Subject: Driverless clamp truck for paper reels

We are a small firm that builds special vehicles to order, about 20 a year. Paper mills and printers keep asking us for a driverless truck that grips upright reels, carries them and stacks them. Please design one that we can repeat for single customers.

The reels weigh up to 3,500 kg. They are 0.8 to 1.3 m in diameter, mostly 1.12 m, and 1.6 to 2.1 m tall. They are never laid down. They stand 150 mm apart, and the highest base is 4.8 m above the floor. Reels aren't perfectly round or straight. A reel must stay held if the power fails. Reckon with 80,000 reels a year for ten years.

The halls are dry and dusty, with concrete floors that slope up to 1%. Lanes allow a width of 1.9 m, and the truck must turn end for end in a 5.5 m square. It enters through a 4.5 m gate; anything taller can be fitted indoors. Unladen it may weigh 9 t, for the crane's sake. We want 1.3 m/s of travel and 0.2 m/s of lift with a full load.

Two things are fixed in the halls. The laser reflectors for navigation hang 7.9 m up, above the stacks. The charging stations have 48 V contact plates in the floor, good for 300 A. The truck should charge by itself and make up an hour's work in 45 minutes. A battery must be exchangeable without a crane.

People walk in the same aisles, so ISO 3691-4 applies, and touching the truck's side must stop it. Someone must also be able to drive it by hand.

Our shop saws, cuts, bends, machines, welds and paints. Nearby suppliers cast, forge, mould, extrude, cut gears, heat-treat and galvanise, and the trade houses stock drives, hydraulics and controls.

# The design

## What the reel asks of the truck

The worst case is 3,500 kg at full height. With a 1,120 reel in the clamp, its centre lies 835 mm ahead of the load axle, which gives 3.5 t × 0.835 m = 2.9 t·m of tipping moment. About the mast's centre line the lever is 1,040 mm. With the clamp's own weight that makes about 40 kNm. The truck must also put its arms into 150 mm gaps and see over the stacks.

## Layout

| Choice | Taken | Rejected, and why |
|---|---|---|
| Carrying the load | counterweight | Legs beside the reel: a pod for these wheels is 285 wide, and the gap is 150 |
| Lift | two-stage mast | A single stage stands too tall for the gate; a third stage adds rails and flex that the gate doesn't ask for |
| Grip | four arms in two tiers | One tier needs twice the force on each pad, and only the pad's height would resist tilting |
| Drive | one steered wheel in the tail | Two driven load wheels: the 255 mm pod is filled by a hub that carries 46 kN |
| Scanner | fixed pole | On the moving stage of the mast it would rise with the lift |

Two slabs of 760 kg at 1.05 m behind the load axle, eight blocks of 109 kg at 1.77 m and an 835 kg battery at 1.31 m give 4.2 t·m. That already exceeds the reel's 2.9. With chassis and drive I estimate 6.8 t·m.

## Holding a reel by friction

Each arm has its own cylinder, so an uneven reel still loads all four pads. A 100 mm bore at 160 bar gives 126 kN. On a lever of 210 mm that is 26 kNm, and at the pad's 810 mm it leaves 32 kN. A full load puts 34.3 / 4 = 8.6 kN of weight on each pad. With the outward push and the tilting moment, the rubber needs a friction of about 0.3.

The pads are curved for the common 1,120 reel and hinge to follow others. Pad, facing and hinge together stand 56 mm outside the gripped reel. Toed out on the way in, a pad takes more: beside a 1.3 m reel 235 × sin 28° + 18 = 128 mm, which leaves little of the gap. Pilot check valves shut in the oil when the power fails.

Each arm is a box of two skins and two 45 mm ribs. The ribs overhang the inner skin, so no weld ends on their edge.

## Mast, rams and chains

Two rams push the inner stage, and two leaf chains double the motion: 2,900 of stroke gives 5,800 at the carriage. The rams carry 2 × (3,500 + 950) kg plus 660 kg of inner stage, or 94 kN. Two 70 mm bores do that at 122 bar. Collars and the top tie steady the barrels, so about 3 m of the 60 mm rod stands free. Its Euler load is 147 kN against 47.

Each chain carries 22 kN and breaks at 146.8. The carriage rollers stand 700 apart: 40 kNm / 0.7 m / 2 = 29 kN each. The rails are channels 170 deep with 20 mm walls, and 20 kNm on a section modulus of 230 cm³ gives 87 MPa.

There is no tilt. The mast bolts to the front wall, and shims of 3 to 9 mm at four lugs take up the welding error.

## Wheels, drive and steering

Laden, each load hub carries about 46 kN on two tyres. Its bearings' centres lie 40 mm from the middles of the plates, so the 60 mm axle sees 23 kN × 40 mm, or 43 MPa.

At 11.5 t, rolling resistance of 2% and a slope of 1% ask 3.4 kN. The drive gives 880 Nm / 0.2 m = 4.4 kN. Turning the wheel at rest under 37 kN takes about 37 × 0.7 × 45 mm = 1,170 Nm, and the servo gives 1,600 through 392:1. Steering of ±90 degrees lets the truck turn about the middle of its load axle.

## Materials and processes for 20 trucks a year

At this volume most of the structure is cut plate, welded, with no patterns or press tools.

| Pieces | Material | Process and what it asks |
|---|---|---|
| Chassis, clamp, arms | S355, some S235 | laser or plasma, welded; pivot bores cut in line afterwards |
| Drive plate | S355 | ring seat and both spigot bores milled in one set-up after welding, to hold the gear mesh |
| Mast rails | S355 channel | sawn, drilled; tracks left unpainted |
| Ballast | S235 | flame-cut |
| Hubs, sheaves | C45 | turned |
| Pins, load axles | 42CrMo4 | turned |
| Steering gear, pinion | C45, 42CrMo4 | hobbed, hardened |
| Tail covers | ABS | vacuum-formed, so the doors have draft |
| Skirts and their rails | EPDM, aluminium | constant sections cut to length |
| Pole | S235 | folded half-octagons, welded, galvanised |
| Busbars | copper | laser-cut |

Bought in are the wheel drive, steering servo, slewing ring, cylinders, pump, valves, battery, inverters, scanners and chains.

## Power, oil and people

The pump delivers 60 l/min. Over both bores that is 130 mm/s, or 0.26 m/s at the carriage, and 0.25 after leakage. The tank holds 56 l, and full stroke takes 22. The remaining oil still covers the suction port by 75 mm.

A collector under the floor takes 260 A. At a mean draw of 160 A, an hour's work takes 160 / 260 × 60 = 37 minutes.

One energy chain carries the clamp's cable, the other its two hoses. The traction leads hang in a loop above the drive unit.

Three safety scanners watch the floor, and a contact strip lies in each skirt. A safety controller takes the torque off all three inverters. A console at the tail has a joystick with an enabling button.

## Assembly and service

1. Weld the chassis, with the two slabs craned in before the shelf closes over them.
2. Fit wheels, drive, tail ballast, power pack and control plate.
3. Shim and bolt on the outer mast; lower in the inner stage with its carriage.
4. Bolt on the clamp; connect chains, hoses and harnesses.
5. Fit skirts, console and hood; raise the pole indoors, level it on its studs and tension four stays.
6. Roll in the battery and close doors and panels.

The battery rolls out sideways on 16 rollers onto a trolley. The power pack slides out on two skids. The drive wheel, steered across, leaves through a hatch in the tail.

## Check against the brief

| Target | Verdict |
|---|---|
| 20 a year | met: only the tail covers and the skirts with their rails need forms or dies |
| 3,500 kg | met in the chains, which break at 146.8 / 22 = 6.7 times their load. The rails' 87 MPa leave out the notches where the ties are welded to their tension side; the fatigue life there must be worked out before release. Pad friction of 0.3 and wear of the tracks under the rollers to be tested |
| Reels 0.8 to 1.3 m, 1.6 to 2.1 m tall | met: the arms close to about 0.7 m and open past 1.4; the lowered upper pads end at 1.40 m |
| 150 mm gaps | to be tested: a pad takes up to 128 mm on the way in |
| Base at 4.8 m | met: 5.8 m when gripped 0.96 m above the base |
| Reel held without power | check valves fitted; leakage to be tested |
| 800,000 reels | missed; estimate about a million full grips at the cylinder yokes, but a break there drops the reel, so fatigue practice asks 0.8 × 1.35³ = 2.0 million. The yokes, and the arms' ribs with about 1.4 million, must be strengthened to reach it, which adds weight to the clamp. Life falls with the cube of the stress, which must drop by 21% in the yokes and 11% in the ribs. By thickness alone that is 6.5 mm more on a yoke plate and 5.7 on a rib, but the two hoses between yoke and frame leave only 31 - 2 × 12 = 7 mm. Plates, frame and hoses must be laid out anew, then tested |
| Width 1.9 m | met: 1.68 m over the side stop buttons |
| 5.5 m square | met: 4.7 m circle |
| 4.5 m gate | met: 3.93 m without the pole |
| 9 t | estimate 8.0 t, perhaps 8.7, without the side covers and the stronger clamp; to be weighed with both |
| 1.3 and 0.2 m/s, 1% slope | met: 1.5 and 0.25 m/s |
| Reflectors at 7.9 m | met on a level floor, with the scanner window from 7.85 to 7.93 m; on a 1% slope its plane tilts by 10 mm a metre, to be tested |
| 45 minutes of charging | 37 before losses; to be tested. The collector's shoes end 25 mm above the hall floor, so they can't touch flush plates: the buyer must tell us the plates' height, and for flush ones the collector needs shoes that lower |
| Battery without a crane | met: 386 wide, it rolls out through a 411 opening |
| Driving by hand | met: joystick with enabling button, and a key switch with a hand position |
| Dusty halls | open: the wheel, sheave and slewing bearings are sealed, but the fans move hall air through open slots past the inverters. Filters aren't in the model yet and must be sized with the cooling |
| ISO 3691-4, stop on contact | ISO 3691-4 to be tested, with side stability; stop on contact missed above 0.18 m and at the rear corners, which the contact strips don't reach; contact-sensing covers must clad body, doors and mast to head height and wrap the rear corners, with openings only for air, scanners, stop buttons and door locks |

Four weak spots remain:

- At full lift and load the mast leans forward by an estimated 1.2 degrees, so stacking must allow for it. A reel landing off its stack could topple it, so the vehicle computer corrects the truck's position for the lean at each height and weight. Trials must prove the correction.
- A 1,450 reel would fit, but its centre lies at least 150 mm beyond the pads' hinges. At full load it would need a friction of about 0.5, so I don't rate the truck for it. The lift stays locked while the grip transducers show a reel held and the arms' angle sensors read it as wider than 1.3 m.
- The two large slabs are shut in by the welded chassis and can't be taken out again.
- The side stop buttons stand out past the skirts; they must be sunk flush into the side covers, still open to the palm.

The model that follows has neither the side covers with their sunk buttons nor the stronger yokes and arm ribs. For the covers, the contact layer, its fixing and its joints at the doors and the mast must be worked out. Covers, yokes and ribs hold up the truck's release, and so do the rails' welds, the charging contact, the dust filters and the trials of the lean correction and the lift lock.

design.py (build123d, millimetres) builds the pieces and their assembly, and ends with product, the parts list, where each made piece names the folder of its shop programs. Its other words: bodies: what moves as one, the first standing still; joins: how the copies of a body hold; joints: a tree, each at 0 in the pose drawn; stops: copies that meet at the end of a range; loops: pins that close a linkage; couples: gears, screws, belts and cables; rolls: how it runs on the floor; springs: their two ends; cables: drawn only; order: each copy with the way it comes from, and how far; show: about six seconds of the product at work; along: threaded on before the wire is fixed; carries: the load of its use; yearly: how many are made in a year; spec: the ratings, loads, sizes and flows of such a product; drives: what moves each axis; tools: tool points with their payload; harnesses: wires and cables with their ends, holds and runs, cut to length. Part 1 of 6:

FILE: design.py
"""Laser-guided paper reel truck with a two-stage mast and a two-tier pivot-arm clamp. The tail points to +x; x = 0 is the front of the body."""

import functools
import math

from build123d import *


X, Y, Z = Vector(1, 0, 0), Vector(0, 1, 0), Vector(0, 0, 1)
SIDES = (-1, 1)  # left, right
HANDS = ("left", "right")


def grid(us, vs):
    return [(u, v) for u in us for v in vs]


def both(v):
    return (-v, v)


def series(first, pitch, count):
    return [first + k * pitch for k in range(count)]


def polar(radius, angle, u=0, v=0):
    return (u + radius * math.cos(math.radians(angle)), v + radius * math.sin(math.radians(angle)))


def ring(radius, count, first=0, u=0):
    return [polar(radius, a, u) for a in series(first, 360 / count, count)]


# ---- Chassis
HALF, SIDE_T = 750, 15  # half the width
INSIDE = HALF - SIDE_T
SILL, FLOOR_T = 35, 25  # ground clearance
FLOOR = SILL + FLOOR_T
DECK, DECK_T, DECK_R, SIDE_TOP = 1365, 6, 58, 1303
CEILING = DECK - DECK_T
NOSE_X, NOSE_Z, KNEE_X, POD_Z, POD_IN, POD_T, POD_R = -515, 305, -240, 430, 465, 8, 18
WALL_X, WALL_T = 130, 25  # front wall, set back for the mast
BAY_X = WALL_X + WALL_T
BACK_X = 1190
BULKHEAD_X = BACK_X - SIDE_T
PILLAR_Y, RECESS_Y = 665, 545
SHELF, PARTITION_X, PARTITION_T = 652, 690, 10
BAND_X, BAND_Z, REAR_X, CORNER_R = 1660, 245, 1830, 150
APRON_T, APRON_EDGE = 3, [(1363, 648), (1595, 508)]
HATCH_Y, HATCH_TOP, WHEEL_WAY, HATCH_SCREW_Y, HATCH_SCREW_Z = 260, 440, 215, 235, (100, 390)  # steered across, the drive wheel comes out through the tail
SEAM, LEDGE_T, BRACKET_T, WASHER_T = 3, 10, 3, 4
LUG_T, LUG_Z = 40, (435, 595)
SHIM_T = 6  # the gap at each of the mast's four lugs; as welded it is 3 to 9, and is packed to suit
FOOT_BOLTS = [(-5, 475), (-5, 555)]
FOOT_TIE_BOLT_Y, FOOT_TIE_BOLT_Z = 270, (215, 285)
DOUBLER, DOUBLER_T = 280, 20
TRAY_Z, TRAY_Y, TRAY_END, TRAY_T = 1280, 170, 1280, 4  # cable tray over the battery
RAIL_D, TIE_RAILS = 16, [(400, 1282), (400, 670), (220, 1282), (220, 720), (220, 580), (640, 1262)]
TRAY_TIES, TAIL_RAIL, POST_TIE = (835, 1045, TRAY_END - 25), (1760, 850), (1730, 760)
WALL_PORTS, PORT_D, POLE_PORT_D = [(0, 400), (-505, 540), (505, 760), (-680, 1055), (680, 1055), (650, 350)], 74, 40  # hose and cable ways
POD_GLAND = (-120, 585)
WINDOWS = {"Pump": ((585, 500), (174, 184), SIDE_T), "Valve": ((278, -250), (130, 624), SIDE_T), "Partition": ((450, 1290), (260, 90), PARTITION_T)}  # centre, size and plate
WINDOW_R, TRIM_T, TRIM_LIP = 20, 2, 4  # their rubber edging
BACK_BOLTS = grid((-420, -150, 150, 420), (1150, 1270))

# ---- Covers
SKIN = 2
DOOR_X, DOOR_Z, DOOR_DEEP = (760, 1165), (653, 1287), 13
DOOR_SLOT, DOOR_BUFFER, BUFFER_T = (890, 1152), (618, 1152), 8
DATA_PLATE, DATA_PLATE_T = ((36, 170), (1205, 1288)), 1
JAMB, JAMB_Z, DOOR_GASKET = (25, 6), (SHELF, 1276), (12, 2.5)  # height and thickness of the strips that the door shuts on, and of their rubber
TONGUE, TONGUE_EDGE, TONGUE_RAMP = ((-10, 45), 10), 2, 20  # span and half width; it thins toward both edges and draws the door in
PANEL_X = (210, 630)
PANEL_SCREWS = grid((225, 615), (665, 1275))
VENT_Z = (255, 646)
VENT_SCREWS = grid((235, 1153), (285, 450, 615))
LOCK = (1137, sum(DOOR_Z) / 2)
HINGE_Z, HINGE_RISE, HINGE_T, HINGE_HOLE = (LOCK[1] - 185, LOCK[1] + 185), 7, 6, (15, 15)
DOOR_HINGE_X, TAIL_HINGE_X = DOOR_X[0] - 1.5, BACK_X + 2.5
SKIRT_X, SKIRT_Z, CARRIER_T, LIP_OUT = (NOSE_X, 1670), (30, 205, 240), 5, 18
SKIRT_OUT, SKIRT_WALL, DOVETAIL_Z = (56, 24), 3, 193  # the flap flares out toward the floor, where it stands 38 proud of the rail's lip
SKIRT_SCREWS = grid(series(sum(SKIRT_X) / 2 - 1000, 400, 6), [120])
SENSING_Z, SENSING_WAY = (SILL, 180), (SKIRT_X[0] + 715, 120)  # the contact strip's foam behind each flap, and its lead
BUMPER_T = 20
SLIT_Z, SLIT_FROM, SLIT_END = (155, 190), 15, 300  # the rear scanners' view: from so many degrees into the corner to this y

SHELL, GASKET_T = 4, 1
TAIL_X, TAIL_SEAM, TAIL_FOOT, TAIL_SPLIT = BACK_X + 5, 420, 511, 1010
CREST, BROW, WAIST = (1330, DECK), (1700, 1195), (1778, 850)
CREST_R, BULGE_X, SHOULDER = 400, 1840, 915
LEAN = (WAIST[0] - BROW[0]) / (BROW[1] - WAIST[1])
DOOR_DRAFT = (-0.05, 1, -0.03)
HOOD_ROOT, HOOD_DIP = (1180, 1290), 18
HOOD = [(15, 60), (195, 245, 160), (700, 235)]  # along its axis, radius
VISOR_Y, VISOR_Z = 150, (1060, 1320)
CONSOLE = [(1700, 1005), (1990, 935), (1935, 730), (1820, 580), (1700, 560)]
CONSOLE_Y, CONSOLE_R = 210, 25
HOOK_AT, HOOK_REACH = (1165, TAIL_SEAM + 20), 55
HOOD_SCREWS = grid([1215], (-350, -160, 160, 350))
POST_Y, POST_SCREW_Z, HOOD_SCREW_Z = 385, (620, 780), 1060
DISPLAY_X, DISPLAY_Z = 1630, 1170
TAIL_VENT, TAIL_VENTS = (80, 6), grid([1300], series(1035, 14, 13))

# ---- Ballast, battery and power pack
SLAB_X, SLAB_Y, SLAB_T = (285, 1125), 720, 80
SLAB_BOLTS, SLAB_EYES = grid((325, 1085), both(690)), [(x, y) for y in both(690) for x in (395, 1015)]  # the tapped holes take the crane's eyes
BLOCK_X, BLOCK_Y, BLOCK_T, BLOCKS = (1205, 1640), (400, 720), 100, 4
BLOCK_RODS = [(1300, 560), (1570, 560)]
PACK_T, FOOT_T = 12, 10
SLAB_TOP, SKID, SKID_X = FLOOR + 2 * SLAB_T, (40, 50), (470, 940)  # the pack slides in and out on two greased skids, with a pull of 370 N
PACK_WAY, TRAY_BOLT_Y = ((265, 1140), (SLAB_TOP + SKID[1], 627)), 690  # the side windows: their sills are flush with the skids, and 20 are clear above the pack
PACK = PACK_WAY[1][0] + PACK_T
PUMP_AT, PUMP_RISE, PUMP_END, PUMP_FEET = (850, 440), 140, 350, grid(both(175), both(120))
MANIFOLD_AT, MANIFOLD_FEET, SHUT_OFF, COIL_L = (420, 0), grid(both(60), both(85)), (0, 70, 120), 65
TANK_AT, TANK, TANK_T, TANK_FACE_T = (800, -435), (560, 440, 280), 3, 8  # 56 l of oil; with the rams out, 75 mm of it cover the suction port
TANK_FEET = grid(both(TANK[0] / 2 + 22), both(200))
FILTER_AT, FILTER_REACH, BREATHER_AT, SUCTION_Z, TANK_FLOOR, TANK_LID = (-235, -120), 115, (130, -160), 50, 4, 6
FILLER_HOLES, COVER_D, COVER_T, COVER_GASKET, MANHOLE_D, COVER_BOLTS = ring(35.5, 6), 220, 6, 2, 160, ring(96, 8, 22.5)
MANHOLE, GAUGE_AT, GAUGE_HOLES, DRAIN_AT, FILL_AT = (-60, 140), (160, 185), grid([0], both(63.5)), (90, 18), (235, 252)  # in the wall behind the left vent panel
SUCTION, COCK_L, COCK_SOCKET = (32, 38, 50), 55, 15  # the stub's bore, outside and length; its ball valve
SUCTION_AXIS, RETURN_L = TANK_FLOOR + SUCTION_Z, 215  # stub, valve, hose and the pump's inlet lie in one line
BATTERY_X, BATTERY, BATTERY_STOP_T = 964, (386, 1320, 580), 10
STOP_Y, STOP_CLEAT_X, STOP_SLOT = BATTERY[1] / 2 + 6.5, 165, (7, 29)  # each stop drops into two slotted cleats, which the battery clears by 3
BED_BAR, BED_ROLLER, BED_ROLLERS, BED_AXIS = (1400, 50), (30, 14), series(-630, 180, 8), 17  # the roller bed: length and height of its bars, diameter and width of its rollers
BED_STUD, BED_THREAD, BED_NUT_H = 25, 13, 6  # KR30
BATTERY_Z, BATTERY_SOCKET = SHELF + BED_AXIS + BED_ROLLER[0] / 2, (20, -BATTERY[1] / 2 - 28, 510)

# ---- Charging: a collector under the floor runs onto the station's contact plate
COLLECTOR_AT, COLLECTOR, COLLECTOR_T, COLLECTOR_FEET, SHOE_H = (220, 240), (76, 156), 8, grid(both(35), both(100)), 10
CHARGE_AT, CHARGE_X, CHARGE_D, CHARGE_PITCH = (150, 1080), 204, 18.5, 30  # the contactor's y and z on the front wall; the two leads
CHARGE_CLEATS, CHARGE_CLEAT_H, CHARGE_CLEAT_SCREWS = (470, 790), 68, grid(both(38), [0])

# ---- Load wheels
AXLE_X, LOAD_D, AXLE_D, AXLE_END_D, AXLE_WASHER_T = -345, 300, 60, 40, 6
HUB_D, HUB_W, TYRE_W = 250, 225, 110
WHEEL_BEARING = (60, 110, 34)  # BS2-2212-2RS
RING_FIT, TYRE_FIT = 0.04, 0.08  # the turning outer rings sit in P7 seats; the hub's oversize under the tyres
POD_GAP = INSIDE - POD_IN - SIDE_T
WHEEL_Y = INSIDE - POD_GAP / 2

# ---- Drive and steering
DRIVE_X, DRIVE_D, DRIVE_W = 1465, 400, 160
MODULE, GEAR_TEETH, PINION_TEETH, SENSING_TEETH, GEAR_T, BACKLASH = 4, 112, 20, 18, 25, 0.2
STEER_Y, SENSING_Y = MODULE * (GEAR_TEETH + PINION_TEETH) / 2, -MODULE * (GEAR_TEETH + SENSING_TEETH) / 2
GEAR_Z, SLEW_TOP, SLEW_PILOT, DRIVE_PLATE_X = 490, 555, 3, 1820
DRIVE_PLATE_Z = SLEW_TOP - SLEW_PILOT
DRIVE_TOP = DRIVE_PLATE_Z + FLOOR_T
COLLAR_R, RACE_R, SLEW_R, RACE_H = 125, 165, 210, 35
INNER_BOLTS, OUTER_BOLTS = ring(147, 10), ring(189, 12, 15)
STEER_BOLTS, SENSING_BOLTS = grid(both(56), both(56)), grid(both(40), both(40))
STEER_SPIGOT, SENSING_SPIGOT, PILOT_PLAY = 100, 84, 0.06  # ring, gear and motor are centred, so the mesh's centres hold within 0.15
MOTOR_Z, MOTOR_TOP, LAY_Y, SPUR, BEVEL = 600, 900, 130, 5.5, 7
SHAFT_D, KEY_W, PINION_T = 40, 12, 68
GEAR_BORE, KEYWAY = 2 * COLLAR_R + PILOT_PLAY, SHAFT_D / 2 + 3.3

# ---- Mast
RAISED, STROKE = 1550, 2900  # of the rams; the carriage goes twice as far
MAST_X, RAIL, FLANGE, RAIL_T = -140, 170, 70, 20
MAST_FRONT, MAST_BACK = MAST_X - RAIL / 2, MAST_X + RAIL / 2
OUTER_Y, INNER_Y, CHEEK_Y = 400, 320, 240
MAST_FOOT, OUTER_TOP, INNER_LENGTH, CROWN_T = 110, 3850, 3760, 50
INNER_FOOT = MAST_FOOT + RAISED
INNER_TOP = INNER_FOOT + INNER_LENGTH
PLATE = 25  # ties, collars and lugs
TIE_X, TIE_H, OUTER_TIES, INNER_TIES, INNER_TIE_H = -20, 160, (2340, 3295), (1625, 2700), 140
TOP_TIE_Z = OUTER_TIES[1] + TIE_H
FOOT_TIE_Z, TIE_BLOCK_W = (130, 430), 60
COLLARS = (1080, 1195, 1310)
RAM_X, RAM_Y, RAM_D, RAM_BORE, ROD_D, RAM_TOP = -135, 452, 90, 70, 60, 3800
RAM_FOOT = LUG_Z[1] + PLATE
PIPE_D, PIPE_WALL, PIPE_R, PIPE_X, PIPE_Y, PIPE_Z, TEE_X = 15, 1.5, 32, -71, 565, (625, 760, 1600), 60
RISER_X, RISER_Y, RISER_PITCH, RISER_Z, RISER_L, RISER_CLAMPS, TAB_T, UNION_L = -33, 420, 29, (1735, 1780), 1420, (1850, 2650), 8, 26  # the pair of pipes behind each outer rail
SWITCH_AT, SWITCH_H, SWITCH_SCREWS = (365, 485), 17, grid(both(15), [0])  # y and z of the mast switch
ROLLER = (50, RAIL - 2 * RAIL_T - 0.4, 41)  # bore, outside, width; 29 kN and 650 MPa at the rated load
STUB_NECK, STUB_SPIGOT, CAP_T = 10, 24, 8.5
STAGE_ROLLERS, CARRIAGE_ROLLERS = (70, 770), (3290, 3990)
SHEAVE_X, CHAIN_Y, SHEAVE_Z, CHAIN_R, CHAIN_D = -10, 175, 5290, 80, 28
SHEAVE_BEARING, SHEAVE_W, SHEAVE_GAP, HANGER_T = (40, 68, 38), 53, 55, 20
CHAIN_GROOVE = 45.5  # ISO 4347, for leaf chain LH1266
ANCHOR_Z, ANCHOR_RISE, ANCHOR_L, ANCHOR_H = 3560, 75, 150, 60  # each anchor can be drawn in by 50, so a chain by 100: 3% of wear is 87
STOP_T, STOP_SCREWS = 20, grid(both((RAIL - RAIL_T) / 2), (14, FLANGE - 14))  # the plate that shuts each inner rail, 15 under the lowered carriage's roller
GUIDE_X, GUIDE_Y, GUIDE, GUIDE_Z = -10, 710, (80, 60, 4), (620, 3780)
GUIDE_RAIL = (-40, 640)  # the clamp's cable is tied to it
LINK, LOOP_Z, LOOP_END = (35, 68), 2220, 4320  # energy chain: height and width, centre of its bend, moving end
END_H, HOSE_D, HOSE_Y, TRUNK_D = 50, 17, 15, 9.5  # the chain's end brackets and what they grip
SCANNER_X, SCANNER_Z = -260, 200
REAR_SCANNER = polar(75, 45, REAR_X - CORNER_R, HALF - CORNER_R)  # one in each corner
SCANNER_PLATE_T, SCANNER_HOLES = 8, grid(both(35), both(42))
ENCODER_AT, WIRE_AT = (-215, -590), (-282, -560)

# ---- Carriage and clamp
PAYLOAD = 3500  # kg
CHEEK_T, BAR_X, BAR_T, BAR_H, CLAMP_Y = 30, -265, 30, 120, 330
CLAMP_X = BAR_X - PLATE
TIERS = (3820, 4300)
MID_Z = sum(TIERS) / 2
CLAMP_BOLTS_Y, BAR_CLIP_Y = (-295, -245, 245, 295), 165
CLAMP_BOLTS = grid(CLAMP_BOLTS_Y, TIERS)
ARM_H, TIP_H, ARM_SKIN, WELD_GAP = 310, 230, 8, 0.18
RIB_T, INNER_T, SCALLOP = 45, 12, (70, 14)  # the inner skin's root is cut back so deep, and leaves toes so high
BUSH_FLANGE, BUSH_L, BUSH_FIT = (58, 2.5), 26, 0.06
FRAME_H, BOX_SPACER_T = ARM_H - 2 * (RIB_T + BUSH_FLANGE[1]) - 1, 20
FRAME_TOP = TIERS[1] + FRAME_H / 2 + BOX_SPACER_T
PIVOT, BASE_PIN, ROD_PIN = (-350, 195), (-315, 405), (-620, 512)
YOKE_NECK, YOKE_ROOT_GAP = [(-352, 345, 80), (-400, 280, 80)], 1  # the sweep from each cylinder's eye into the yoke, and the gap of its butt weld
PIVOT_D, BUSH_D, PIN_D, EYE_W, PIN_PLAY = 45, 50, 35, 50, 0.2
BORE, PISTON_ROD, BARREL_D, CLOSED, CLAMP_STROKE = 100, 50, 115, 274, 105  # 32 kN on each pad at 160 bar
REEL_X, REEL_D, REEL_Z, CORE_D = -1180, 1120, (2830, 4955), 100
LINING, SQUEEZE, PAD_T, PAD_H, PAD_SHIFT, PAD_HALF, PAD_FLAT = 5, 0.6, 15, 350, 20, 8, 36
KNUCKLE_D, EAR_D, HINGE_D, KNUCKLE_H, EAR_H = 30, 36, 16, 70, 36
PAD_BUSH, EYE_BUSH_D, EAR_GAP = (18, 17, 24, 1), 39, 1.25  # outside, length, flange and its thickness
PAD_GRIP = EAR_H + KNUCKLE_H + 2 * EAR_GAP
PAD_BACK = REEL_D / 2 + LINING + PAD_T
PAD_ANGLE, LINK_ANGLE = 5, 4.5
PAD_HINGE = polar(PAD_BACK + EAR_D / 2, 90 - PAD_ANGLE, REEL_X)
TIP_X, RIB_END, WEB_END = PAD_HINGE[0] + 13, -990, -1070
OUTER_SKIN = [(-520, 560), (-780, 645, 400), (TIP_X, PAD_HINGE[1] + 13.9)]
INNER_SKIN = [(TIP_X + 1.4, PAD_HINGE[1] - 15.2), (-790, 572, 520), (-500, 340)]
NECK_X, NECK_R, RIB_LEDGE, ARM_EYE = -590, 500, 8, (-715, 565)  # the ribs overhang the inner skin and sweep on to the pivot, so that no weld ends on their edge; the crane's thread
LINK_RISE, SPRING_AFT, SPRING_L, SPRING_FREE, SPRING_D, SPRING_WIRE, SEAT_D = 35, 12, 40, 68, 18, 1.6, 22
MAGNET, CARRIER_H, CARRIER_SPIGOT = (10, 3), 6.5, (8, 5)  # the magnet lies 3.5 off the steel and 2.75 from its sensor: 52 mT at the chip
KEEP, ARM_CLIPS, SENSOR_CABLE = (-34, 0), [(-470, 420), (-780, 580)], 5  # pin keeper screw, cable clips
WEB_VENTS = [(-690, 550), (-880, 605)]  # let the air out in welding, and hold the web for boring
PAD_SWING = (-12, 9.3)
GUARD_AT, EYE_SCREWS = (-900, 605), [(-125, 50), (-125, 68)]
BOX_X, BOX, BOX_SOCKETS, BOX_SOCKET_Z = -290, (190, 230, 90), (-60, -25, 10, 45, 75), 58
BUMPER = [(-428, 180), (-470, 0, 600), (-428, -180)]
YOKE_BAR_T, YOKE_BAR_Z, BAR_TIES = 15, (4400, 4490), (590, 470, 355)
VALVE, VALVE_BOLTS = (110, 220, 100), grid(both(95), both(35))
RANGER_AT = (-405, 80)  # the laser that measures the way to the reel

# ---- Pole and deck fittings
POLE_X, POLE_T, POLE_R = 560, 4, 14
POLE_Z, POLE_AF = (1445, 5480, 7700), (150, 92, 76)  # foot, joint and head; across the flats
BASE_D, BASE_T, STUDS = 540, 20, ring(245, 16, 11.25)
JOINT_D, JOINT_T, JOINT_BOLTS = 150, 12, ring(63, 4, 45)
HEAD_BOLTS = ring(58, 4, 45)
GUSSET, GUSSET_T = (160, 380), 8
SPREADER_Z, SPREADER_TIP = (6140, 6310), (280, 180)
STAY_FEET = [(WALL_X + WALL_T / 2, 535), (1110, 532)]
LIFT_EYES, EYE_PAD_T = [(WALL_X - 45, 640), (BULKHEAD_X - 35, 605)], 40
ROPE_D, BUCKLE_L, STAY_PIN_Z = 6, 400, 35
LAMP_AT, DECK_STOP, SIDE_STOP = (575, 532), (810, 510), (100, 1055)
LAMP_HOLES, STOP_HOLES = [(-20, 0), (20, 0)], [(-26, -26), (26, 26)]

# ---- Control plate: places as (y, z)
CONTROL_T, CONTROL_Y, CONTROL_Z = 8, 640, (700, 1240)
CONTROL_X = PARTITION_X - CONTROL_T
CONTROL_BOLTS = grid(both(625), (720, 1220))
POST_H, BUS_T, BUS_W, PLUS_Z, MINUS_Z = 110, 5, 25, 950, 1000
INVERTERS = {"Pump inverter": (500, 200, (790, 1060), 840, 55), "Traction inverter": (270, 180, (880, 1170), 1110, 50), "Steering inverter": (80, 120, (880, 1170), 1110, 36)}  # y, width, span, height and pitch of the phases
CONTACTOR_Y, FUSE_Y, POST_PITCH = -100, -230, 60
BRANCH_FUSES, FUSE_PITCH, FUSE_T = {"Traction": 250, "Steering": 40}, 50.8, 1.5  # amps; each lies between the plus busbar and its inverter's inlet
CONVERTER_AT, BOARD_AT, SAFETY_AT, COMPUTER_AT = (100, 780), (-170, 780), (-460, 860), (-460, 1120)
BOARD, BOARD_HOLES, STANDOFF_H = (200, 100, 1.6), grid((-94, 0, 94), both(44)), 10
CAN_NODE, LAMP_NETS = ["V_BUS", "GND", "CANH", "CANL"], ["V_LOAD", "RED", "AMBER"]
BOARD_PLUGS = {"J1": (-75, -34, ["+24V", "GND"]), "J2": (55, 34, CAN_NODE[1:]), "J3": (78, 34, CAN_NODE[1:]), "J4": (-75, 34, CAN_NODE), "J5": (-24, -34, CAN_NODE), "J6": (53, -34, CAN_NODE),
               "J7": (22, -34, ["V_LOAD", "LIFT", "LOWER", "CLOSE", "OPEN"]), "J8": (33, 34, LAMP_NETS), "J9": (-48, 34, LAMP_NETS), "J10": (78, -34, ["V_LOAD", "FAN"]),
               "J11": (-50, -34, ["V_LOAD", "FAN"]), "J12": (-22, 34, ["+5V", "JOY_X", "JOY_Y", "GND"])}
FAN_X, FAN_Y, FAN_RISE, FAN_T, FAN_HOLES, FAN_FEET = 520, 690, 95, 4, grid(both(52.5), both(52.5)), grid(both(50), (-25,))


# ---- Sketches and features that many pieces share
CUT = Mode.SUBTRACT
PITCH = {3: 0.5, 4: 0.7, 5: 0.8, 6: 1, 8: 1.25, 10: 1.5, 12: 1.75, 16: 2, 20: 2.5, 24: 3}
FINE = 1.5  # the pitch of glands, oil fittings, track rollers, locks and panel buttons
CLEAR = {3: 3.4, 4: 4.5, 5: 5.5, 6: 6.6, 8: 9, 10: 11, 12: 13.5, 16: 17.5, 20: 22, 24: 26}
CIRCLIP = {16: (15.2, 1), 35: (33, 1.5), 40: (37.5, 1.75), 45: (42.5, 1.75)}  # DIN 471: groove, thickness
PIN_END = 6  # past the circlip


def rounded(points):
    """The lines and arcs round corners (u, v) or (u, v, radius)."""
    spots, runs = [Vector(p[0], p[1]) for p in points], []
    for k, (point, here) in enumerate(zip(points, spots)):
        if len(point) < 3 or not point[2]:
            runs.append([here])
            continue
        back, on = (spots[k - 1] - here).normalized(), (spots[(k + 1) % len(spots)] - here).normalized()
        half = math.acos(back.dot(on)) / 2
        reach = point[2] / math.tan(half)
        runs.append([here + back * reach, here + (back + on).normalized() * point[2] * (1 / math.sin(half) - 1), here + on * reach])
    edges = []
    for run, following in zip(runs, runs[1:] + runs[:1]):
        if len(run) == 3:
            edges.append(Edge.make_three_point_arc(*run))
        if (run[-1] - following[0]).length > 1e-6:
            edges.append(Edge.make_line(run[-1], following[0]))
    return edges


def outline(points):
    return Face(Wire(rounded(points)))


def inset(path, gap):
    """The path that runs gap to the left of this one."""
    spots, out = [Vector(p[0], p[1]) for p in path], []
    lefts = [Z.cross(b - a).normalized() for a, b in zip(spots, spots[1:])]
    for point, here, a, b in zip(path, spots, lefts[:1] + lefts, lefts + lefts[-1:]):
        moved = here + (a + b) * (gap / (1 + a.dot(b)))
        out.append((moved.X, moved.Y, *(r - math.copysign(1, a.cross(b).Z) * gap for r in point[2:])))
    return out


def strip(path, t):
    """The section of a bent sheet, which lies to the left of the path."""
    return outline(path + inset(path, t)[::-1])


def rect(us, vs, r=0):
    return [(us[0], vs[0], r), (us[1], vs[0], r), (us[1], vs[1], r), (us[0], vs[1], r)]


def twin_u(half):
    return half + [(-p[0], *p[1:]) for p in half[::-1]]


def twin_v(half):
    return half + [(p[0], -p[1], *p[2:]) for p in half[::-1]]


def about(centre, points):
    return [(centre[0] + u, centre[1] + v) for u, v in points]


def height_at(a, b, u):
    return a[1] + (b[1] - a[1]) * (u - a[0]) / (b[0] - a[0])


def plate(t, corners, holes=(), windows=()):
    """A flat piece: its outline or its diameter, round holes as (diameter, places), and windows."""
    with BuildPart() as piece:
        with BuildSketch():
            if isinstance(corners, list):
                add(outline(corners))
            else:
                Circle(corners / 2)
            for d, places in holes:
                with Locations(*places):
                    Circle(d / 2, mode=CUT)
            if windows:
                add([outline(w) for w in windows], mode=CUT)
        extrude(amount=t)
    return piece.part


def prism(face, plane, start, end, mode=Mode.ADD):
    extrude(plane.offset(start) * face, amount=end - start, dir=plane.z_dir, mode=mode)


def block(xs, ys, zs, r=0, mode=Mode.ADD):
    prism(outline(rect(xs, ys, r)), Plane.XY, *zs, mode=mode)


def bosses(d, length, places, way=Z, mode=Mode.ADD):
    with Locations(*[Plane(origin=p, z_dir=way) for p in places]):
        Cylinder(d / 2, length, align=(Align.CENTER, Align.CENTER, Align.MIN), mode=mode)


def drill(d, depth, places, way=Z):
    bosses(d, depth, places, way, CUT)


def spin(profile, plane=Plane.XY, mode=Mode.ADD):
    """Revolves (radius, height) corners about the plane's normal."""
    revolve(plane * (Plane.XZ * outline(profile)), Axis(plane.origin, plane.z_dir), mode=mode)


def turned(profile):
    with BuildPart() as piece:
        spin(profile)
    return piece.part


def sleeve(bore, d, length, lead=0.5):
    a, b = bore / 2, d / 2
    return turned([(a + lead, 0), (b - lead, 0), (b, lead), (b, length - lead), (b - lead, length), (a + lead, length), (a, length - lead), (a, lead)] if lead else rect((a, b), (0, length)))


def headed_pin(d, grip, head_d, head_h, play=PIN_PLAY):
    """The head lies below z = 0; past the grip comes a DIN 471 groove."""
    r, (groove, wide) = (d - play) / 2, CIRCLIP[d]
    end = grip + wide + PIN_END
    return turned([(0, -head_h), (head_d / 2 - 1, -head_h), (head_d / 2, 1 - head_h), (head_d / 2, 0), (r, 0), (r, grip + 0.3), (groove / 2, grip + 0.3),
                   (groove / 2, grip + wide + 0.4), (r, grip + wide + 0.4), (r, end - 1), (r - 1, end), (0, end)])


def circlip(d):
    groove, wide = CIRCLIP[d]
    with BuildPart() as clip:
        with BuildSketch(Plane.XY.offset(0.35)):
            Circle(0.6 * d)
            Circle(groove / 2, mode=CUT)
            with Locations((d / 2, 0)):
                Rectangle(d / 2, d / 8, mode=CUT)
        extrude(amount=wide)
    return clip.part


def channel(w, h, wall, length):
    return plate(length, twin_u([(w / 2, 0), (w / 2, h), (w / 2 - wall, h), (w / 2 - wall, wall)]))


def taps(d, depth, places, way=Z):
    """The tapped holes of a bought unit."""
    return [{"male": False, "d": d, "pitch": PITCH[d], "from": list(Vector(p)), "to": list(Vector(p) + way * depth)} for p in places]


def stud(d, length, start=0, pitch=None):
    return [{"male": True, "d": d, "pitch": pitch or PITCH[d], "from": [0, 0, -start], "to": [0, 0, -length]}]


def barrel_thread(male, start, end):
    """M22 x 1.5, as on locks and panel buttons."""
    return [{"male": male, "d": 22, "pitch": FINE, "from": [0, 0, start], "to": [0, 0, end]}]


def tap(threads):
    for t in threads:
        way = Vector(t["to"]) - Vector(t["from"])
        drill(t["d"], way.length, [t["from"]], way)


def gear_face(teeth):
    """Involute teeth of 20 degrees, one of them on +x."""
    pitch_r = MODULE * teeth / 2
    base, tip, root = pitch_r * math.cos(math.radians(20)), pitch_r + MODULE, pitch_r - 1.25 * MODULE

    def involute(r):
        angle = math.acos(min(base / r, 1))
        return math.tan(angle) - angle

    def half(r):
        return math.degrees((math.pi * MODULE / 2 - BACKLASH) / (2 * pitch_r) + involute(pitch_r) - involute(r))

    low, rounding, edges = max(base, root + 0.6 * MODULE), MODULE * (0.2 + 5.5 / teeth), []
    radii = [low + (tip - low) * (k / 5) ** 1.5 for k in range(6)]
    for a in series(0, 360 / teeth, teeth):
        b = a + 360 / teeth
        edges += [Edge.make_spline([Vector(polar(r, a + s * half(r))) for r in radii]) for s in SIDES]
        edges.append(Edge.make_three_point_arc(polar(tip, a - half(tip)), polar(tip, a), polar(tip, a + half(tip))))
        edges += rounded([polar(low, a + half(low)), (*polar(root, a + half(root)), rounding), (*polar(root, b - half(root)), rounding), polar(low, b - half(low))])[:-1]
    return Face(Wire(edges))


# ---- Standard screws and nuts
HEXAGON = {5: (8, 3.5, 4.7), 6: (10, 4, 5.2), 8: (13, 5.3, 6.8), 10: (16, 6.4, 8.4), 12: (18, 7.5, 10.8), 16: (24, 10, 14.8), 20: (30, 12.5, 18)}  # across flats, head, nut
CAP_HEAD = {3: 5.5, 4: 7, 5: 8.5, 6: 10, 8: 13, 10: 16, 12: 18, 16: 24, 20: 30}
BUTTON_HEAD = {5: 9.5, 6: 10.5, 8: 14}
LOCK_NUT = {5: 6.2, 10: 11.4, 20: 24}  # height over the insert
WASHER = {5: (5.3, 10, 1), 10: (10.5, 20, 2), 12: (13, 24, 2.5), 20: (21, 37, 3)}  # bore, outside, thickness


@functools.cache
def make_fastener(name):
    standard, size = name.split(" M")
    d, length = (int(v) for v in (size + "x0").split("x")[:2])
    if standard == "ISO7089":
        return sleeve(*WASHER[d], 0)
    r = d / 2
    shank = [(0, -length), (r - 0.5, -length), (r, 0.5 - length)]
    with BuildPart() as fastener:
        if standard in ("ISO4017", "ISO4032", "ISO7040"):
            flats, head, nut = HEXAGON[d]
            with BuildSketch():
                RegularPolygon(flats / 2, 6, major_radius=False)
            extrude(amount=head if length else nut)
        if standard == "ISO7040":
            spin([(0, nut), (0.47 * flats, nut), (0.4 * flats, LOCK_NUT[d]), (0, LOCK_NUT[d])])
        if not length:
            drill(d, 2 * d, [(0, 0, 0)])
        elif standard in ("ISO4017", "ROD"):
            spin(shank + [(r, 0), (0, 0)])
        else:
            if standard == "ISO4762":
                top, head = d, [(r, 0), (CAP_HEAD[d] / 2, 0), (CAP_HEAD[d] / 2, d)]
            elif standard == "ISO7380":
                top, head = 0.55 * d, [(r, 0), (BUTTON_HEAD[d] / 2, 0), (BUTTON_HEAD[d] / 2, 0.15 * d), (0.4 * d, 0.55 * d)]
            else:
                top, head = 0, [(r, -0.62 * d), (1.12 * d, 0)]
            spin(shank + head + [(0, top)])
            with BuildSketch(Plane.XY.offset(top)):
                RegularPolygon(0.36 * d, 6)
            extrude(amount=-0.35 * d, mode=CUT)
    return fastener.part


# ---- Chassis
POD_EDGE = [(KNEE_X, POD_Z, POD_R), (NOSE_X, NOSE_Z, POD_R), (NOSE_X, SILL)]
HAUNCH = [(INSIDE, CEILING - 26), (HALF - DECK_R, CEILING)]  # clears the deck's rolled edge
AXLE, CHARGE_PORT = (AXLE_X, LOAD_D / 2), (CHARGE_X + 8, COLLECTOR_AT[1])


def hinge_holes(x, way):
    return [(x + way * HINGE_HOLE[0], z + dz) for z in HINGE_Z for dz in both(HINGE_HOLE[1])]


def tail_path(x):
    return twin_v([(x, -HALF), (REAR_X, -HALF, CORNER_R)])


def rear_at(z):
    """Where the tail's leaning back lies at this height."""
    return BROW[0] + (BROW[1] - z) * LEAN


BACK_NORMAL = Vector(1, 0, LEAN).normalized()
HOOD_BACK_SCREWS = [Vector(rear_at(HOOD_SCREW_Z), y, HOOD_SCREW_Z) for y in both(POST_Y - SIDE_T / 2)]
CONSOLE_SCREWS = [(BULGE_X, y, z) for y in both(POST_Y - SIDE_T / 2) for z in POST_SCREW_Z]
DISPLAY_SCREWS = grid(both(POST_Y - SIDE_T / 2), (1030, 1090))
SCREEN_HOLES = grid(both(90), both(60))


def make_side_plate():
    edge = [(BAND_X, SILL), (BAND_X, BAND_Z), (BACK_X, BAND_Z), (BACK_X, SIDE_TOP), (0, SIDE_TOP), (0, POD_Z, 10), *POD_EDGE]
    bays = [rect((DOOR_X[0] - SEAM, DOOR_X[1] + SEAM), (DOOR_Z[0] - SEAM, DOOR_Z[1] + SEAM), 3), rect((235, 605), (680, 1260), 30), rect(*PACK_WAY, 10)]
    return plate(SIDE_T, edge, [(AXLE_D + 0.3, [AXLE]), (6, PANEL_SCREWS + VENT_SCREWS + SKIRT_SCREWS), (5, hinge_holes(DOOR_HINGE_X, -1) + hinge_holes(TAIL_HINGE_X, -1)),
                                (4, about(SIDE_STOP, STOP_HOLES)), (22, [SIDE_STOP, SENSING_WAY])], bays)


def make_pod_plate():
    return plate(SIDE_T, [(WALL_X, SILL), (WALL_X, POD_Z), *POD_EDGE], [(AXLE_END_D + 0.3, [AXLE])])


def make_pod_top(encoder=False):
    with BuildPart() as top:
        prism(strip([(WALL_X, POD_Z), *POD_EDGE], POD_T), Plane.XZ, -POD_GAP / 2, POD_GAP / 2)
        if encoder:
            drill(6, POD_T, [(x, y + WHEEL_Y, POD_Z) for x, y in about(ENCODER_AT, ENCODER_FEET)], -Z)
        else:
            drill(16, POD_T, [(POD_GLAND[0], POD_GLAND[1] - WHEEL_Y, POD_Z)], -Z)
    return top.part


def make_left_pod_top():
    return make_pod_top(encoder=True)


def make_right_pod_top():
    return make_pod_top()


def make_front_wall():
    with BuildPart() as wall:
        add(plate(WALL_T, twin_u([(INSIDE, SILL), *HAUNCH]), [(20, BACK_BOLTS), (PORT_D, WALL_PORTS)]))
        drill(12, 35, [(y, CEILING, WALL_T / 2) for y in both(STAY_FEET[0][1])], -Y)
        drill(6, 18, [(y, z, WALL_T) for y, z in CHARGE_FEET + [p for z in CHARGE_CLEATS for p in about((COLLECTOR_AT[1], z), CHARGE_CLEAT_SCREWS)]], -Z)
    return wall.part


def make_right_pillar():
    with BuildPart() as pillar:
        prism(strip([(0, INSIDE), (0, PILLAR_Y, 14), (WALL_X - 4.5, RECESS_Y + 4)], DECK_T), Plane.XY, POD_Z, CEILING)
        prism(outline([*HAUNCH, (INSIDE, CEILING)]), Plane.YZ, 0, DECK_T, CUT)
    return pillar.part


def make_left_pillar():
    return mirror(make_right_pillar(), Plane.XZ)


def window(name, grown=0, side=1):
    (u, v), (wide, high), _ = WINDOWS[name]
    return rect([side * u + e for e in both(wide / 2 + grown)], [v + e for e in both(high / 2 + grown)], WINDOW_R + grown)


def window_trim(name):
    t = WINDOWS[name][2]
    with BuildPart() as trim:
        for grown, span in ((TRIM_LIP, (-TRIM_T, 0)), (0, (0, t)), (TRIM_LIP, (t, t + TRIM_T))):
            prism(outline(window(name, grown)), Plane.XY, *span)
        prism(outline(window(name, -TRIM_T)), Plane.XY, -TRIM_T, t + TRIM_T, CUT)
    return trim.part


def make_pump_window_trim():
    return window_trim("Pump")


def make_valve_window_trim():
    return window_trim("Valve")


def make_partition_window_trim():
    return window_trim("Partition")


def grommet(d, t):
    r = d / 2
    return turned([(r - TRIM_T, -TRIM_T), (r + TRIM_LIP, -TRIM_T), (r + TRIM_LIP, 0), (r, 0), (r, t), (r + TRIM_LIP, t), (r + TRIM_LIP, t + TRIM_T), (r - TRIM_T, t + TRIM_T)])


def make_port_grommet():
    return grommet(PORT_D, WALL_T)


def make_shelf_grommet():
    return grommet(PORT_D, SIDE_T)


def make_pole_grommet():
    return grommet(POLE_PORT_D, DECK_T)


def make_pod_gland():
    bore = SENSOR_CABLE / 2
    return turned([(bore, -10), (8, -10), (8, 0), (12, 0), (12, 5), (10, 5), (10, 24, 4), (bore, 24)])


def make_floor():
    way = rect(*([centre + e for e in both(size / 2 + 2)] for centre, size in zip(COLLECTOR_AT, COLLECTOR)), 12)
    return plate(FLOOR_T, rect((BAY_X, BULKHEAD_X), both(INSIDE)), [(20, SLAB_BOLTS), (8, about(COLLECTOR_AT, COLLECTOR_FEET))], [way])


def make_shelf():
    fans = [(FAN_X + u, s * (FAN_Y + v)) for s in SIDES for u, v in FAN_FEET]
    return plate(SIDE_T, rect((BAY_X, BULKHEAD_X), both(INSIDE)), [(PORT_D, [CHARGE_PORT]), (6, fans)], [window("Pump"), window("Valve")])


def make_partition():
    edge = twin_u([(INSIDE, SHELF), *HAUNCH, (DOUBLER + 5, CEILING), (DOUBLER + 5, TRAY_Z, 10)])
    return plate(PARTITION_T, edge, [(8, CONTROL_BOLTS)], [window("Partition", side=s) for s in SIDES])


def make_bulkhead():
    notch = [(INSIDE, LOCK[1] - 50), (INSIDE - 20, LOCK[1] - 50), (INSIDE - 20, LOCK[1] + 50), (INSIDE, LOCK[1] + 50)]
    return plate(SIDE_T, twin_u([(INSIDE, SILL), *notch, *HAUNCH]), [(32, grid(BED_ROLLERS, [SHELF + BED_AXIS]))], [rect(both(TRAY_Y + 10), (TRAY_Z, 1340), 5)])  # the rear rollers' nuts lie in the holes


def make_cable_tray():
    with BuildPart() as tray:
        prism(strip(twin_u([(-TRAY_Y, TRAY_Z + 25), (-TRAY_Y, TRAY_Z, 2 * TRAY_T)]), TRAY_T), Plane.YZ, PARTITION_X, TRAY_END)
        with BuildSketch(Plane.XY.offset(TRAY_Z)):
            with Locations(*grid(TRAY_TIES, series(20 - TRAY_Y, 20, 16))):
                SlotOverall(20, 8)
        extrude(amount=4, mode=CUT)
    return tray.part


def make_tie_rail():
    return plate(2 * INSIDE, RAIL_D)


def make_tail_rail():
    return plate(2 * (POST_Y - SIDE_T), RAIL_D)


def make_deck():
    fittings = [(CLEAR[16], about((POLE_X, 0), STUDS)), (CLEAR[24], twin_v(LIFT_EYES)), (CLEAR[12], twin_v(STAY_FEET)), (POLE_PORT_D, [(POLE_X, 0)]), (6, twin_v([HOOK_AT])), (22, twin_v([LAMP_AT, DECK_STOP])),
                (4, [p for s in SIDES for (x, y), holes in ((LAMP_AT, LAMP_HOLES), (DECK_STOP, STOP_HOLES)) for p in about((x, s * y), holes)])]
    with BuildPart() as deck:
        prism(strip(twin_u([(HALF, SIDE_TOP), (HALF, DECK, DECK_R)]), DECK_T), Plane.YZ, 0, BACK_X)
        prism(outline(twin_v([(0, PILLAR_Y), (WALL_X, RECESS_Y)])), Plane.XY, CEILING, DECK, CUT)
        for d, places in fittings:
            drill(d, DECK_T, [(x, y, CEILING) for x, y in places])
    return deck.part


def make_deck_doubler():
    return plate(DOUBLER_T, rect(both(DOUBLER), both(DOUBLER), 100), [(16, STUDS), (120, [(0, 0)])])


def make_eye_pad():
    return plate(EYE_PAD_T, rect((1075, BULKHEAD_X), (495, 680)), [(12, STAY_FEET[1:]), (24, LIFT_EYES[1:])])


def make_front_eye_pad():  # it stands out from the front wall, inside the pillar
    return plate(EYE_PAD_T, [(WALL_X, RECESS_Y + 13), (WALL_X, 680), (45, 680, 6), (45, 637, 6)], [(24, LIFT_EYES[:1])])


def make_mast_lug():
    return plate(LUG_T, rect((-40, WALL_X), LUG_Z), [(20, FOOT_BOLTS)])


def make_foot_lug():
    face, (low, high) = TIE_X + PLATE + SHIM_T, FOOT_TIE_BOLT_Z
    with BuildPart() as lug:
        add(plate(LUG_T, rect((face, WALL_X), (low - 35, high + 35))))
        drill(20, 40, [(face, z, LUG_T / 2) for z in FOOT_TIE_BOLT_Z], X)
    return lug.part


def make_mast_shim():  # leaves of 0.5 to 6 are stacked; the nominal pack is drawn as one
    """It drops over both bolts before they are tightened; the upper one is at the origin."""
    low, high = (z - FOOT_BOLTS[1][1] for z in LUG_Z)
    slot = CLEAR[20] / 2
    return plate(SHIM_T, twin_u([(35, high, 4), (35, low, 4), (slot, low, 4), (slot, slot, slot - 1)]))


def make_tail_floor():  # a toe jack goes under the end of each drive wall
    back = REAR_X - SIDE_T
    edge = twin_v([(BACK_X, INSIDE), (back, INSIDE, CORNER_R - SIDE_T + 1), (back, WHEEL_WAY), (DRIVE_X + 180, WHEEL_WAY, 40), (DRIVE_X + 100, 270, 100), (DRIVE_X - 240, 270, 200)])
    feet = [tuple(Vector(p).rotate(Axis.Z, 45))[:2] for p in SCANNER_HOLES]
    return plate(FLOOR_T, edge, [(20, twin_v(BLOCK_RODS)), (CLEAR[5], twin_v(about(REAR_SCANNER, feet)))])


def tail_corner(path, t, top):
    """A band round the right rear corner, with the scanner's slit."""
    centre = (REAR_X - CORNER_R, HALF - CORNER_R)
    far = polar(2 * CORNER_R, 90 - SLIT_FROM, *centre)
    with BuildPart() as band:
        prism(strip(path, t), Plane.XY, SILL, top)
        prism(outline([centre, far, (2000, far[1]), (2000, SLIT_END), (centre[0], SLIT_END)]), Plane.XY, *SLIT_Z, CUT)
    return band.part


def make_right_tail_band():
    return tail_corner([(REAR_X, HATCH_Y), (REAR_X, HALF, CORNER_R), (BAND_X, HALF)], SIDE_T, BAND_Z)


def make_left_tail_band():
    return mirror(make_right_tail_band(), Plane.XZ)


def make_hatch_post():
    return plate(SIDE_T, rect((WHEEL_WAY, HATCH_Y + 30), (FLOOR, DRIVE_PLATE_Z)), [(10, grid([HATCH_SCREW_Y], HATCH_SCREW_Z))])


HATCH_SCREWS = grid(both(HATCH_SCREW_Y), HATCH_SCREW_Z)


def make_wheel_hatch():
    return plate(POD_T, rect(both(HATCH_Y - SEAM), (SILL, HATCH_TOP - SEAM), 8), [(CLEAR[10], HATCH_SCREWS)])


def make_apron():
    (high_x, high), (low_x, low) = APRON_EDGE
    with BuildPart() as apron:
        prism(strip(tail_path(BACK_X + SEAM), APRON_T), Plane.XY, BAND_Z, high)
        with BuildSketch(Plane.XZ):
            add(outline([(high_x, high), (low_x, low), (REAR_X, low), (REAR_X, high)]))
            with Locations((1372, 369)), GridLocations(10, 1, 16, 1):
                Rectangle(5, 84)
        extrude(amount=HALF, both=True, mode=CUT)
        prism(outline(rect(both(HATCH_Y), (SILL, HATCH_TOP), 10)), Plane.YZ, REAR_X - APRON_T, REAR_X, CUT)
    return apron.part


def make_drive_wall():
    return plate(SIDE_T, rect((BACK_X, 1800), (FLOOR, DRIVE_PLATE_Z)), windows=[rect((1330, 1660), (180, 440), 60)])


SLEW_CENTRE, MOTOR_CENTRE, ENCODER_CENTRE = (DRIVE_X, 0), (DRIVE_X, -STEER_Y), (DRIVE_X, -SENSING_Y)  # the drive plate is drawn bottom up
SLEW_HOLE, SLEW_SEAT = 2 * RACE_R + 4, 2 * SLEW_R + PILOT_PLAY


def drive_plate_blank():
    return plate(FLOOR_T, rect((BACK_X, DRIVE_PLATE_X), both(POST_Y)), [(SLEW_HOLE, [SLEW_CENTRE]), (CLEAR[12], about(SLEW_CENTRE, OUTER_BOLTS)), (STEER_SPIGOT, [MOTOR_CENTRE]),
                                                                         (10, about(MOTOR_CENTRE, STEER_BOLTS)), (SENSING_SPIGOT, [ENCODER_CENTRE]), (6, about(ENCODER_CENTRE, SENSING_BOLTS))])


def make_drive_plate():  # the ring's seat and both spigot bores are cut in one set-up after welding
    with BuildPart() as piece:
        add(drive_plate_blank())
        drill(SLEW_SEAT, SLEW_PILOT, [(*SLEW_CENTRE, FLOOR_T)], -Z)
    return piece.part


def make_tail_post():
    skin = SHELL / BACK_NORMAL.X
    with BuildPart() as post:
        add(plate(SIDE_T, [(1700, DRIVE_TOP), (BULGE_X - SHELL, DRIVE_TOP), (BULGE_X - SHELL, 810), (1750, 890), (rear_at(980) - skin, 980), (rear_at(1120) - skin, 1120),
                           (DISPLAY_X, 1120), (DISPLAY_X, 1000), (1700, 900)], [(CLEAR[5], about(POST_TIE, grid(both(12), [0])))]))
        drill(6, 20, [(BULGE_X - SHELL, z, SIDE_T / 2) for z in POST_SCREW_Z], -X)
        seat = HOOD_BACK_SCREWS[0] - BACK_NORMAL * SHELL
        drill(6, 20, [(seat.X, seat.Z, SIDE_T / 2)], Vector(-1, -LEAN, 0))
        drill(6, 20, [(DISPLAY_X, z, SIDE_T / 2) for _, z in DISPLAY_SCREWS[:2]], X)
    return post.part


def make_hood_ledge():
    return plate(LEDGE_T, rect((BACK_X, 1235), both(400)), [(6, HOOD_SCREWS)])


def make_ballast_slab():
    with BuildPart() as slab:
        add(plate(SLAB_T, rect(SLAB_X, both(SLAB_Y), 20), [(24, SLAB_BOLTS)]))
        drill(20, 45, [(x, y, SLAB_T) for x, y in SLAB_EYES], -Z)
    return slab.part


def make_ballast_block():
    return plate(BLOCK_T, rect(BLOCK_X, BLOCK_Y, 20), [(24, BLOCK_RODS)])

# ---- Doors, panels and skirts
def make_left_battery_door():
    (x0, x1), (z0, z1), r = DOOR_X, DOOR_Z, 2 * SKIN
    with BuildPart() as door:
        prism(strip([(x1, -DOOR_DEEP), (x1, 0, r), (x0, 0, r), (x0, -DOOR_DEEP)], SKIN), Plane.XZ, *both((z1 - z0) / 2 - r - 1))
        prism(strip(twin_u([((z1 - z0) / 2, -DOOR_DEEP), ((z1 - z0) / 2, 0, r)]), SKIN), Plane.YZ, x0 + r + 1, x1 - r - 1)
        drill(CLEAR[5], SKIN, [(x, z - LOCK[1], 0) for x, z in hinge_holes(DOOR_HINGE_X, 1)], -Z)
        drill(22.4, SKIN, [(LOCK[0], 0, 0)], -Z)
        with BuildSketch():
            with Locations((DOOR_SLOT[0], DOOR_SLOT[1] - LOCK[1])):
                SlotOverall(68, 8, rotation=90)
        extrude(amount=-SKIN, mode=CUT)
    return door.part


def make_right_battery_door():
    return mirror(make_left_battery_door(), Plane.XZ)


def make_door_jamb():
    return plate(JAMB[1], rect(DOOR_X, (0, JAMB[0])))


def make_door_gasket():
    return plate(DOOR_GASKET[1], rect((DOOR_X[0] + 40, DOOR_X[1] - 10), both(DOOR_GASKET[0] / 2)))


def make_door_buffer():  # the open door lies against it
    return plate(BUFFER_T, rect(both(10), both(36), 3))


def make_data_plate():
    return plate(DATA_PLATE_T, rect(*DATA_PLATE, 3))


def make_control_panel():
    with BuildPart() as panel:
        add(plate(SKIN, rect(PANEL_X, DOOR_Z, 3), [(CLEAR[6], PANEL_SCREWS)]))
        with BuildSketch():
            with Locations(*grid([sum(PANEL_X) / 2], (748, 1183))), GridLocations(88, 12, 3, 10):
                SlotOverall(80, 3)
        extrude(amount=SKIN, mode=CUT)
    return panel.part


def make_vent_panel():
    with BuildPart() as panel:
        add(plate(SKIN, rect((PANEL_X[0], DOOR_X[1]), VENT_Z, 3), [(CLEAR[6], VENT_SCREWS)]))
        with BuildSketch():
            with Locations((885, 456)), GridLocations(18, 86, 23, 4):
                SlotOverall(60, 7, rotation=90)
        extrude(amount=SKIN, mode=CUT)
    return panel.part


def hinge_leaf(way, spans):
    """The pin lies along y, HINGE_RISE above the seat."""
    with BuildPart() as leaf:
        block(sorted((way * 6.5, way * 25)), both(25), (0, HINGE_T), 2)
        for a, b in spans:
            bosses(12, b - a, [(0, a, HINGE_RISE)], Y)
            block(sorted((0, way * 10)), (a, b), (2, HINGE_T))
        bosses(6 if way < 0 else 6.1, 50, [(0, -25, HINGE_RISE)], Y, Mode.ADD if way < 0 else CUT)
        with Locations(*[(way * HINGE_HOLE[0], v, HINGE_T) for v in both(HINGE_HOLE[1])]):
            CounterSinkHole(CLEAR[5] / 2, 5.6, counter_sink_angle=90)
    return leaf.part


def make_hinge_frame_leaf():
    return hinge_leaf(-1, [(-25, -12), (12, 25)])


def make_hinge_door_leaf():
    return hinge_leaf(1, [(-11.9, 11.9)])


def make_lock_housing():
    with BuildPart() as housing:
        block(both(15), both(40), (0, 5), 6)
        bosses(22, SIDE_T, [(0, 0, 0)], -Z)
        drill(14.1, 30, [(0, 0, 5)], -Z)
    return housing.part


def make_lock_nut():
    return sleeve(22, 30, 5)


LOCK_TAPS = taps(6, 14, [(0, 0, -SIDE_T - 3.8)])


def make_lock_insert():
    with BuildPart() as insert:
        bosses(18, 2, [(0, 0, 5)])
        block(both(8), both(2), (7, 10))
        bosses(14, SIDE_T + 5, [(0, 0, 5)], -Z)
        block(both(4), both(4), (-SIDE_T - 3.8, -SIDE_T))
        tap(LOCK_TAPS)
    return insert.part


def make_lock_tongue():
    span, half = TONGUE
    run = (WASHER_T - TONGUE_EDGE) / math.tan(math.radians(TONGUE_RAMP))
    with BuildPart() as tongue:
        add(plate(WASHER_T, rect(span, both(half), 4), windows=[rect(both(4.1), both(4.1))]))
        for s in SIDES:
            prism(outline([(s * half, TONGUE_EDGE), (s * half, WASHER_T), (s * (half - run), WASHER_T)]), Plane.YZ, *span, CUT)
    return tongue.part


def make_skirt_rail():
    with BuildPart() as rail:
        prism(outline(SKIRT_RAIL), Plane.YZ, *both(SKIRT_LENGTH / 2))
        with Locations(*[Plane(origin=(x - SKIRT_MID, CARRIER_T, z), z_dir=Y) for x, z in SKIRT_SCREWS]):
            CounterSinkHole(CLEAR[6] / 2, 6.72, CARRIER_T, 90)
        drill(16, CARRIER_T, [(x, 0, SENSING_WAY[1]) for x in both(SENSING_WAY[0] - SKIRT_MID)], Y)  # for the strip's lead, on either side
    return rail.part


SKIRT_LENGTH, SKIRT_MID = SKIRT_X[1] - SKIRT_X[0], sum(SKIRT_X) / 2
DOVETAIL = [(CARRIER_T + u, DOVETAIL_Z + v) for u, v in ((0, -3.5), (6, -5), (6, 5), (0, 3.5))]  # the flap's head snaps over it
SKIRT_RAIL = [(0, SILL), (CARRIER_T, SILL), *DOVETAIL, (CARRIER_T, SKIRT_Z[2] - 7), (LIP_OUT - 3, SKIRT_Z[2] - 9), (LIP_OUT - 3, SKIRT_Z[1]), (LIP_OUT, SKIRT_Z[1]), (LIP_OUT, SKIRT_Z[2] - 5), (0, SKIRT_Z[2])]
FLAP = [(SKIRT_OUT[0] - 15, SKIRT_Z[0]), *zip(SKIRT_OUT, SKIRT_Z), (CARRIER_T + 9, SKIRT_Z[1])]
FLAP_INSIDE = inset(FLAP, SKIRT_WALL)
SKIRT = [*FLAP[:-1], (CARRIER_T, SKIRT_Z[1]), *DOVETAIL[::-1], (CARRIER_T, DOVETAIL_Z - 9), (FLAP[-1][0], DOVETAIL_Z - 9), *FLAP_INSIDE[::-1]]
CHAMBER = [*((height_at(FLAP_INSIDE[1][::-1], FLAP_INSIDE[2][::-1], z), z) for z in SENSING_Z), *((CARRIER_T, z) for z in SENSING_Z[::-1])]  # only foam lies between flap and rail


def make_skirt():
    with BuildPart() as skirt:
        prism(outline(SKIRT), Plane.YZ, *both(SKIRT_LENGTH / 2))
    return skirt.part


def make_contact_strip():
    with BuildPart() as sensor:
        prism(outline(CHAMBER), Plane.YZ, *both(SKIRT_LENGTH / 2))
    return sensor.part


def make_right_corner_bumper():
    return tail_corner([(SKIRT_X[1] + SEAM, HALF), (REAR_X, HALF, CORNER_R), (REAR_X, HATCH_Y)], BUMPER_T, SKIRT_Z[1])


def make_left_corner_bumper():
    return mirror(make_right_corner_bumper(), Plane.XZ)


# ---- Tail covers: each is its outer form less the same form a wall smaller
TAIL_SIDE = [(WAIST[0], 380), (*WAIST, CREST_R), BROW, (*CREST, CREST_R), (1080, DECK)]
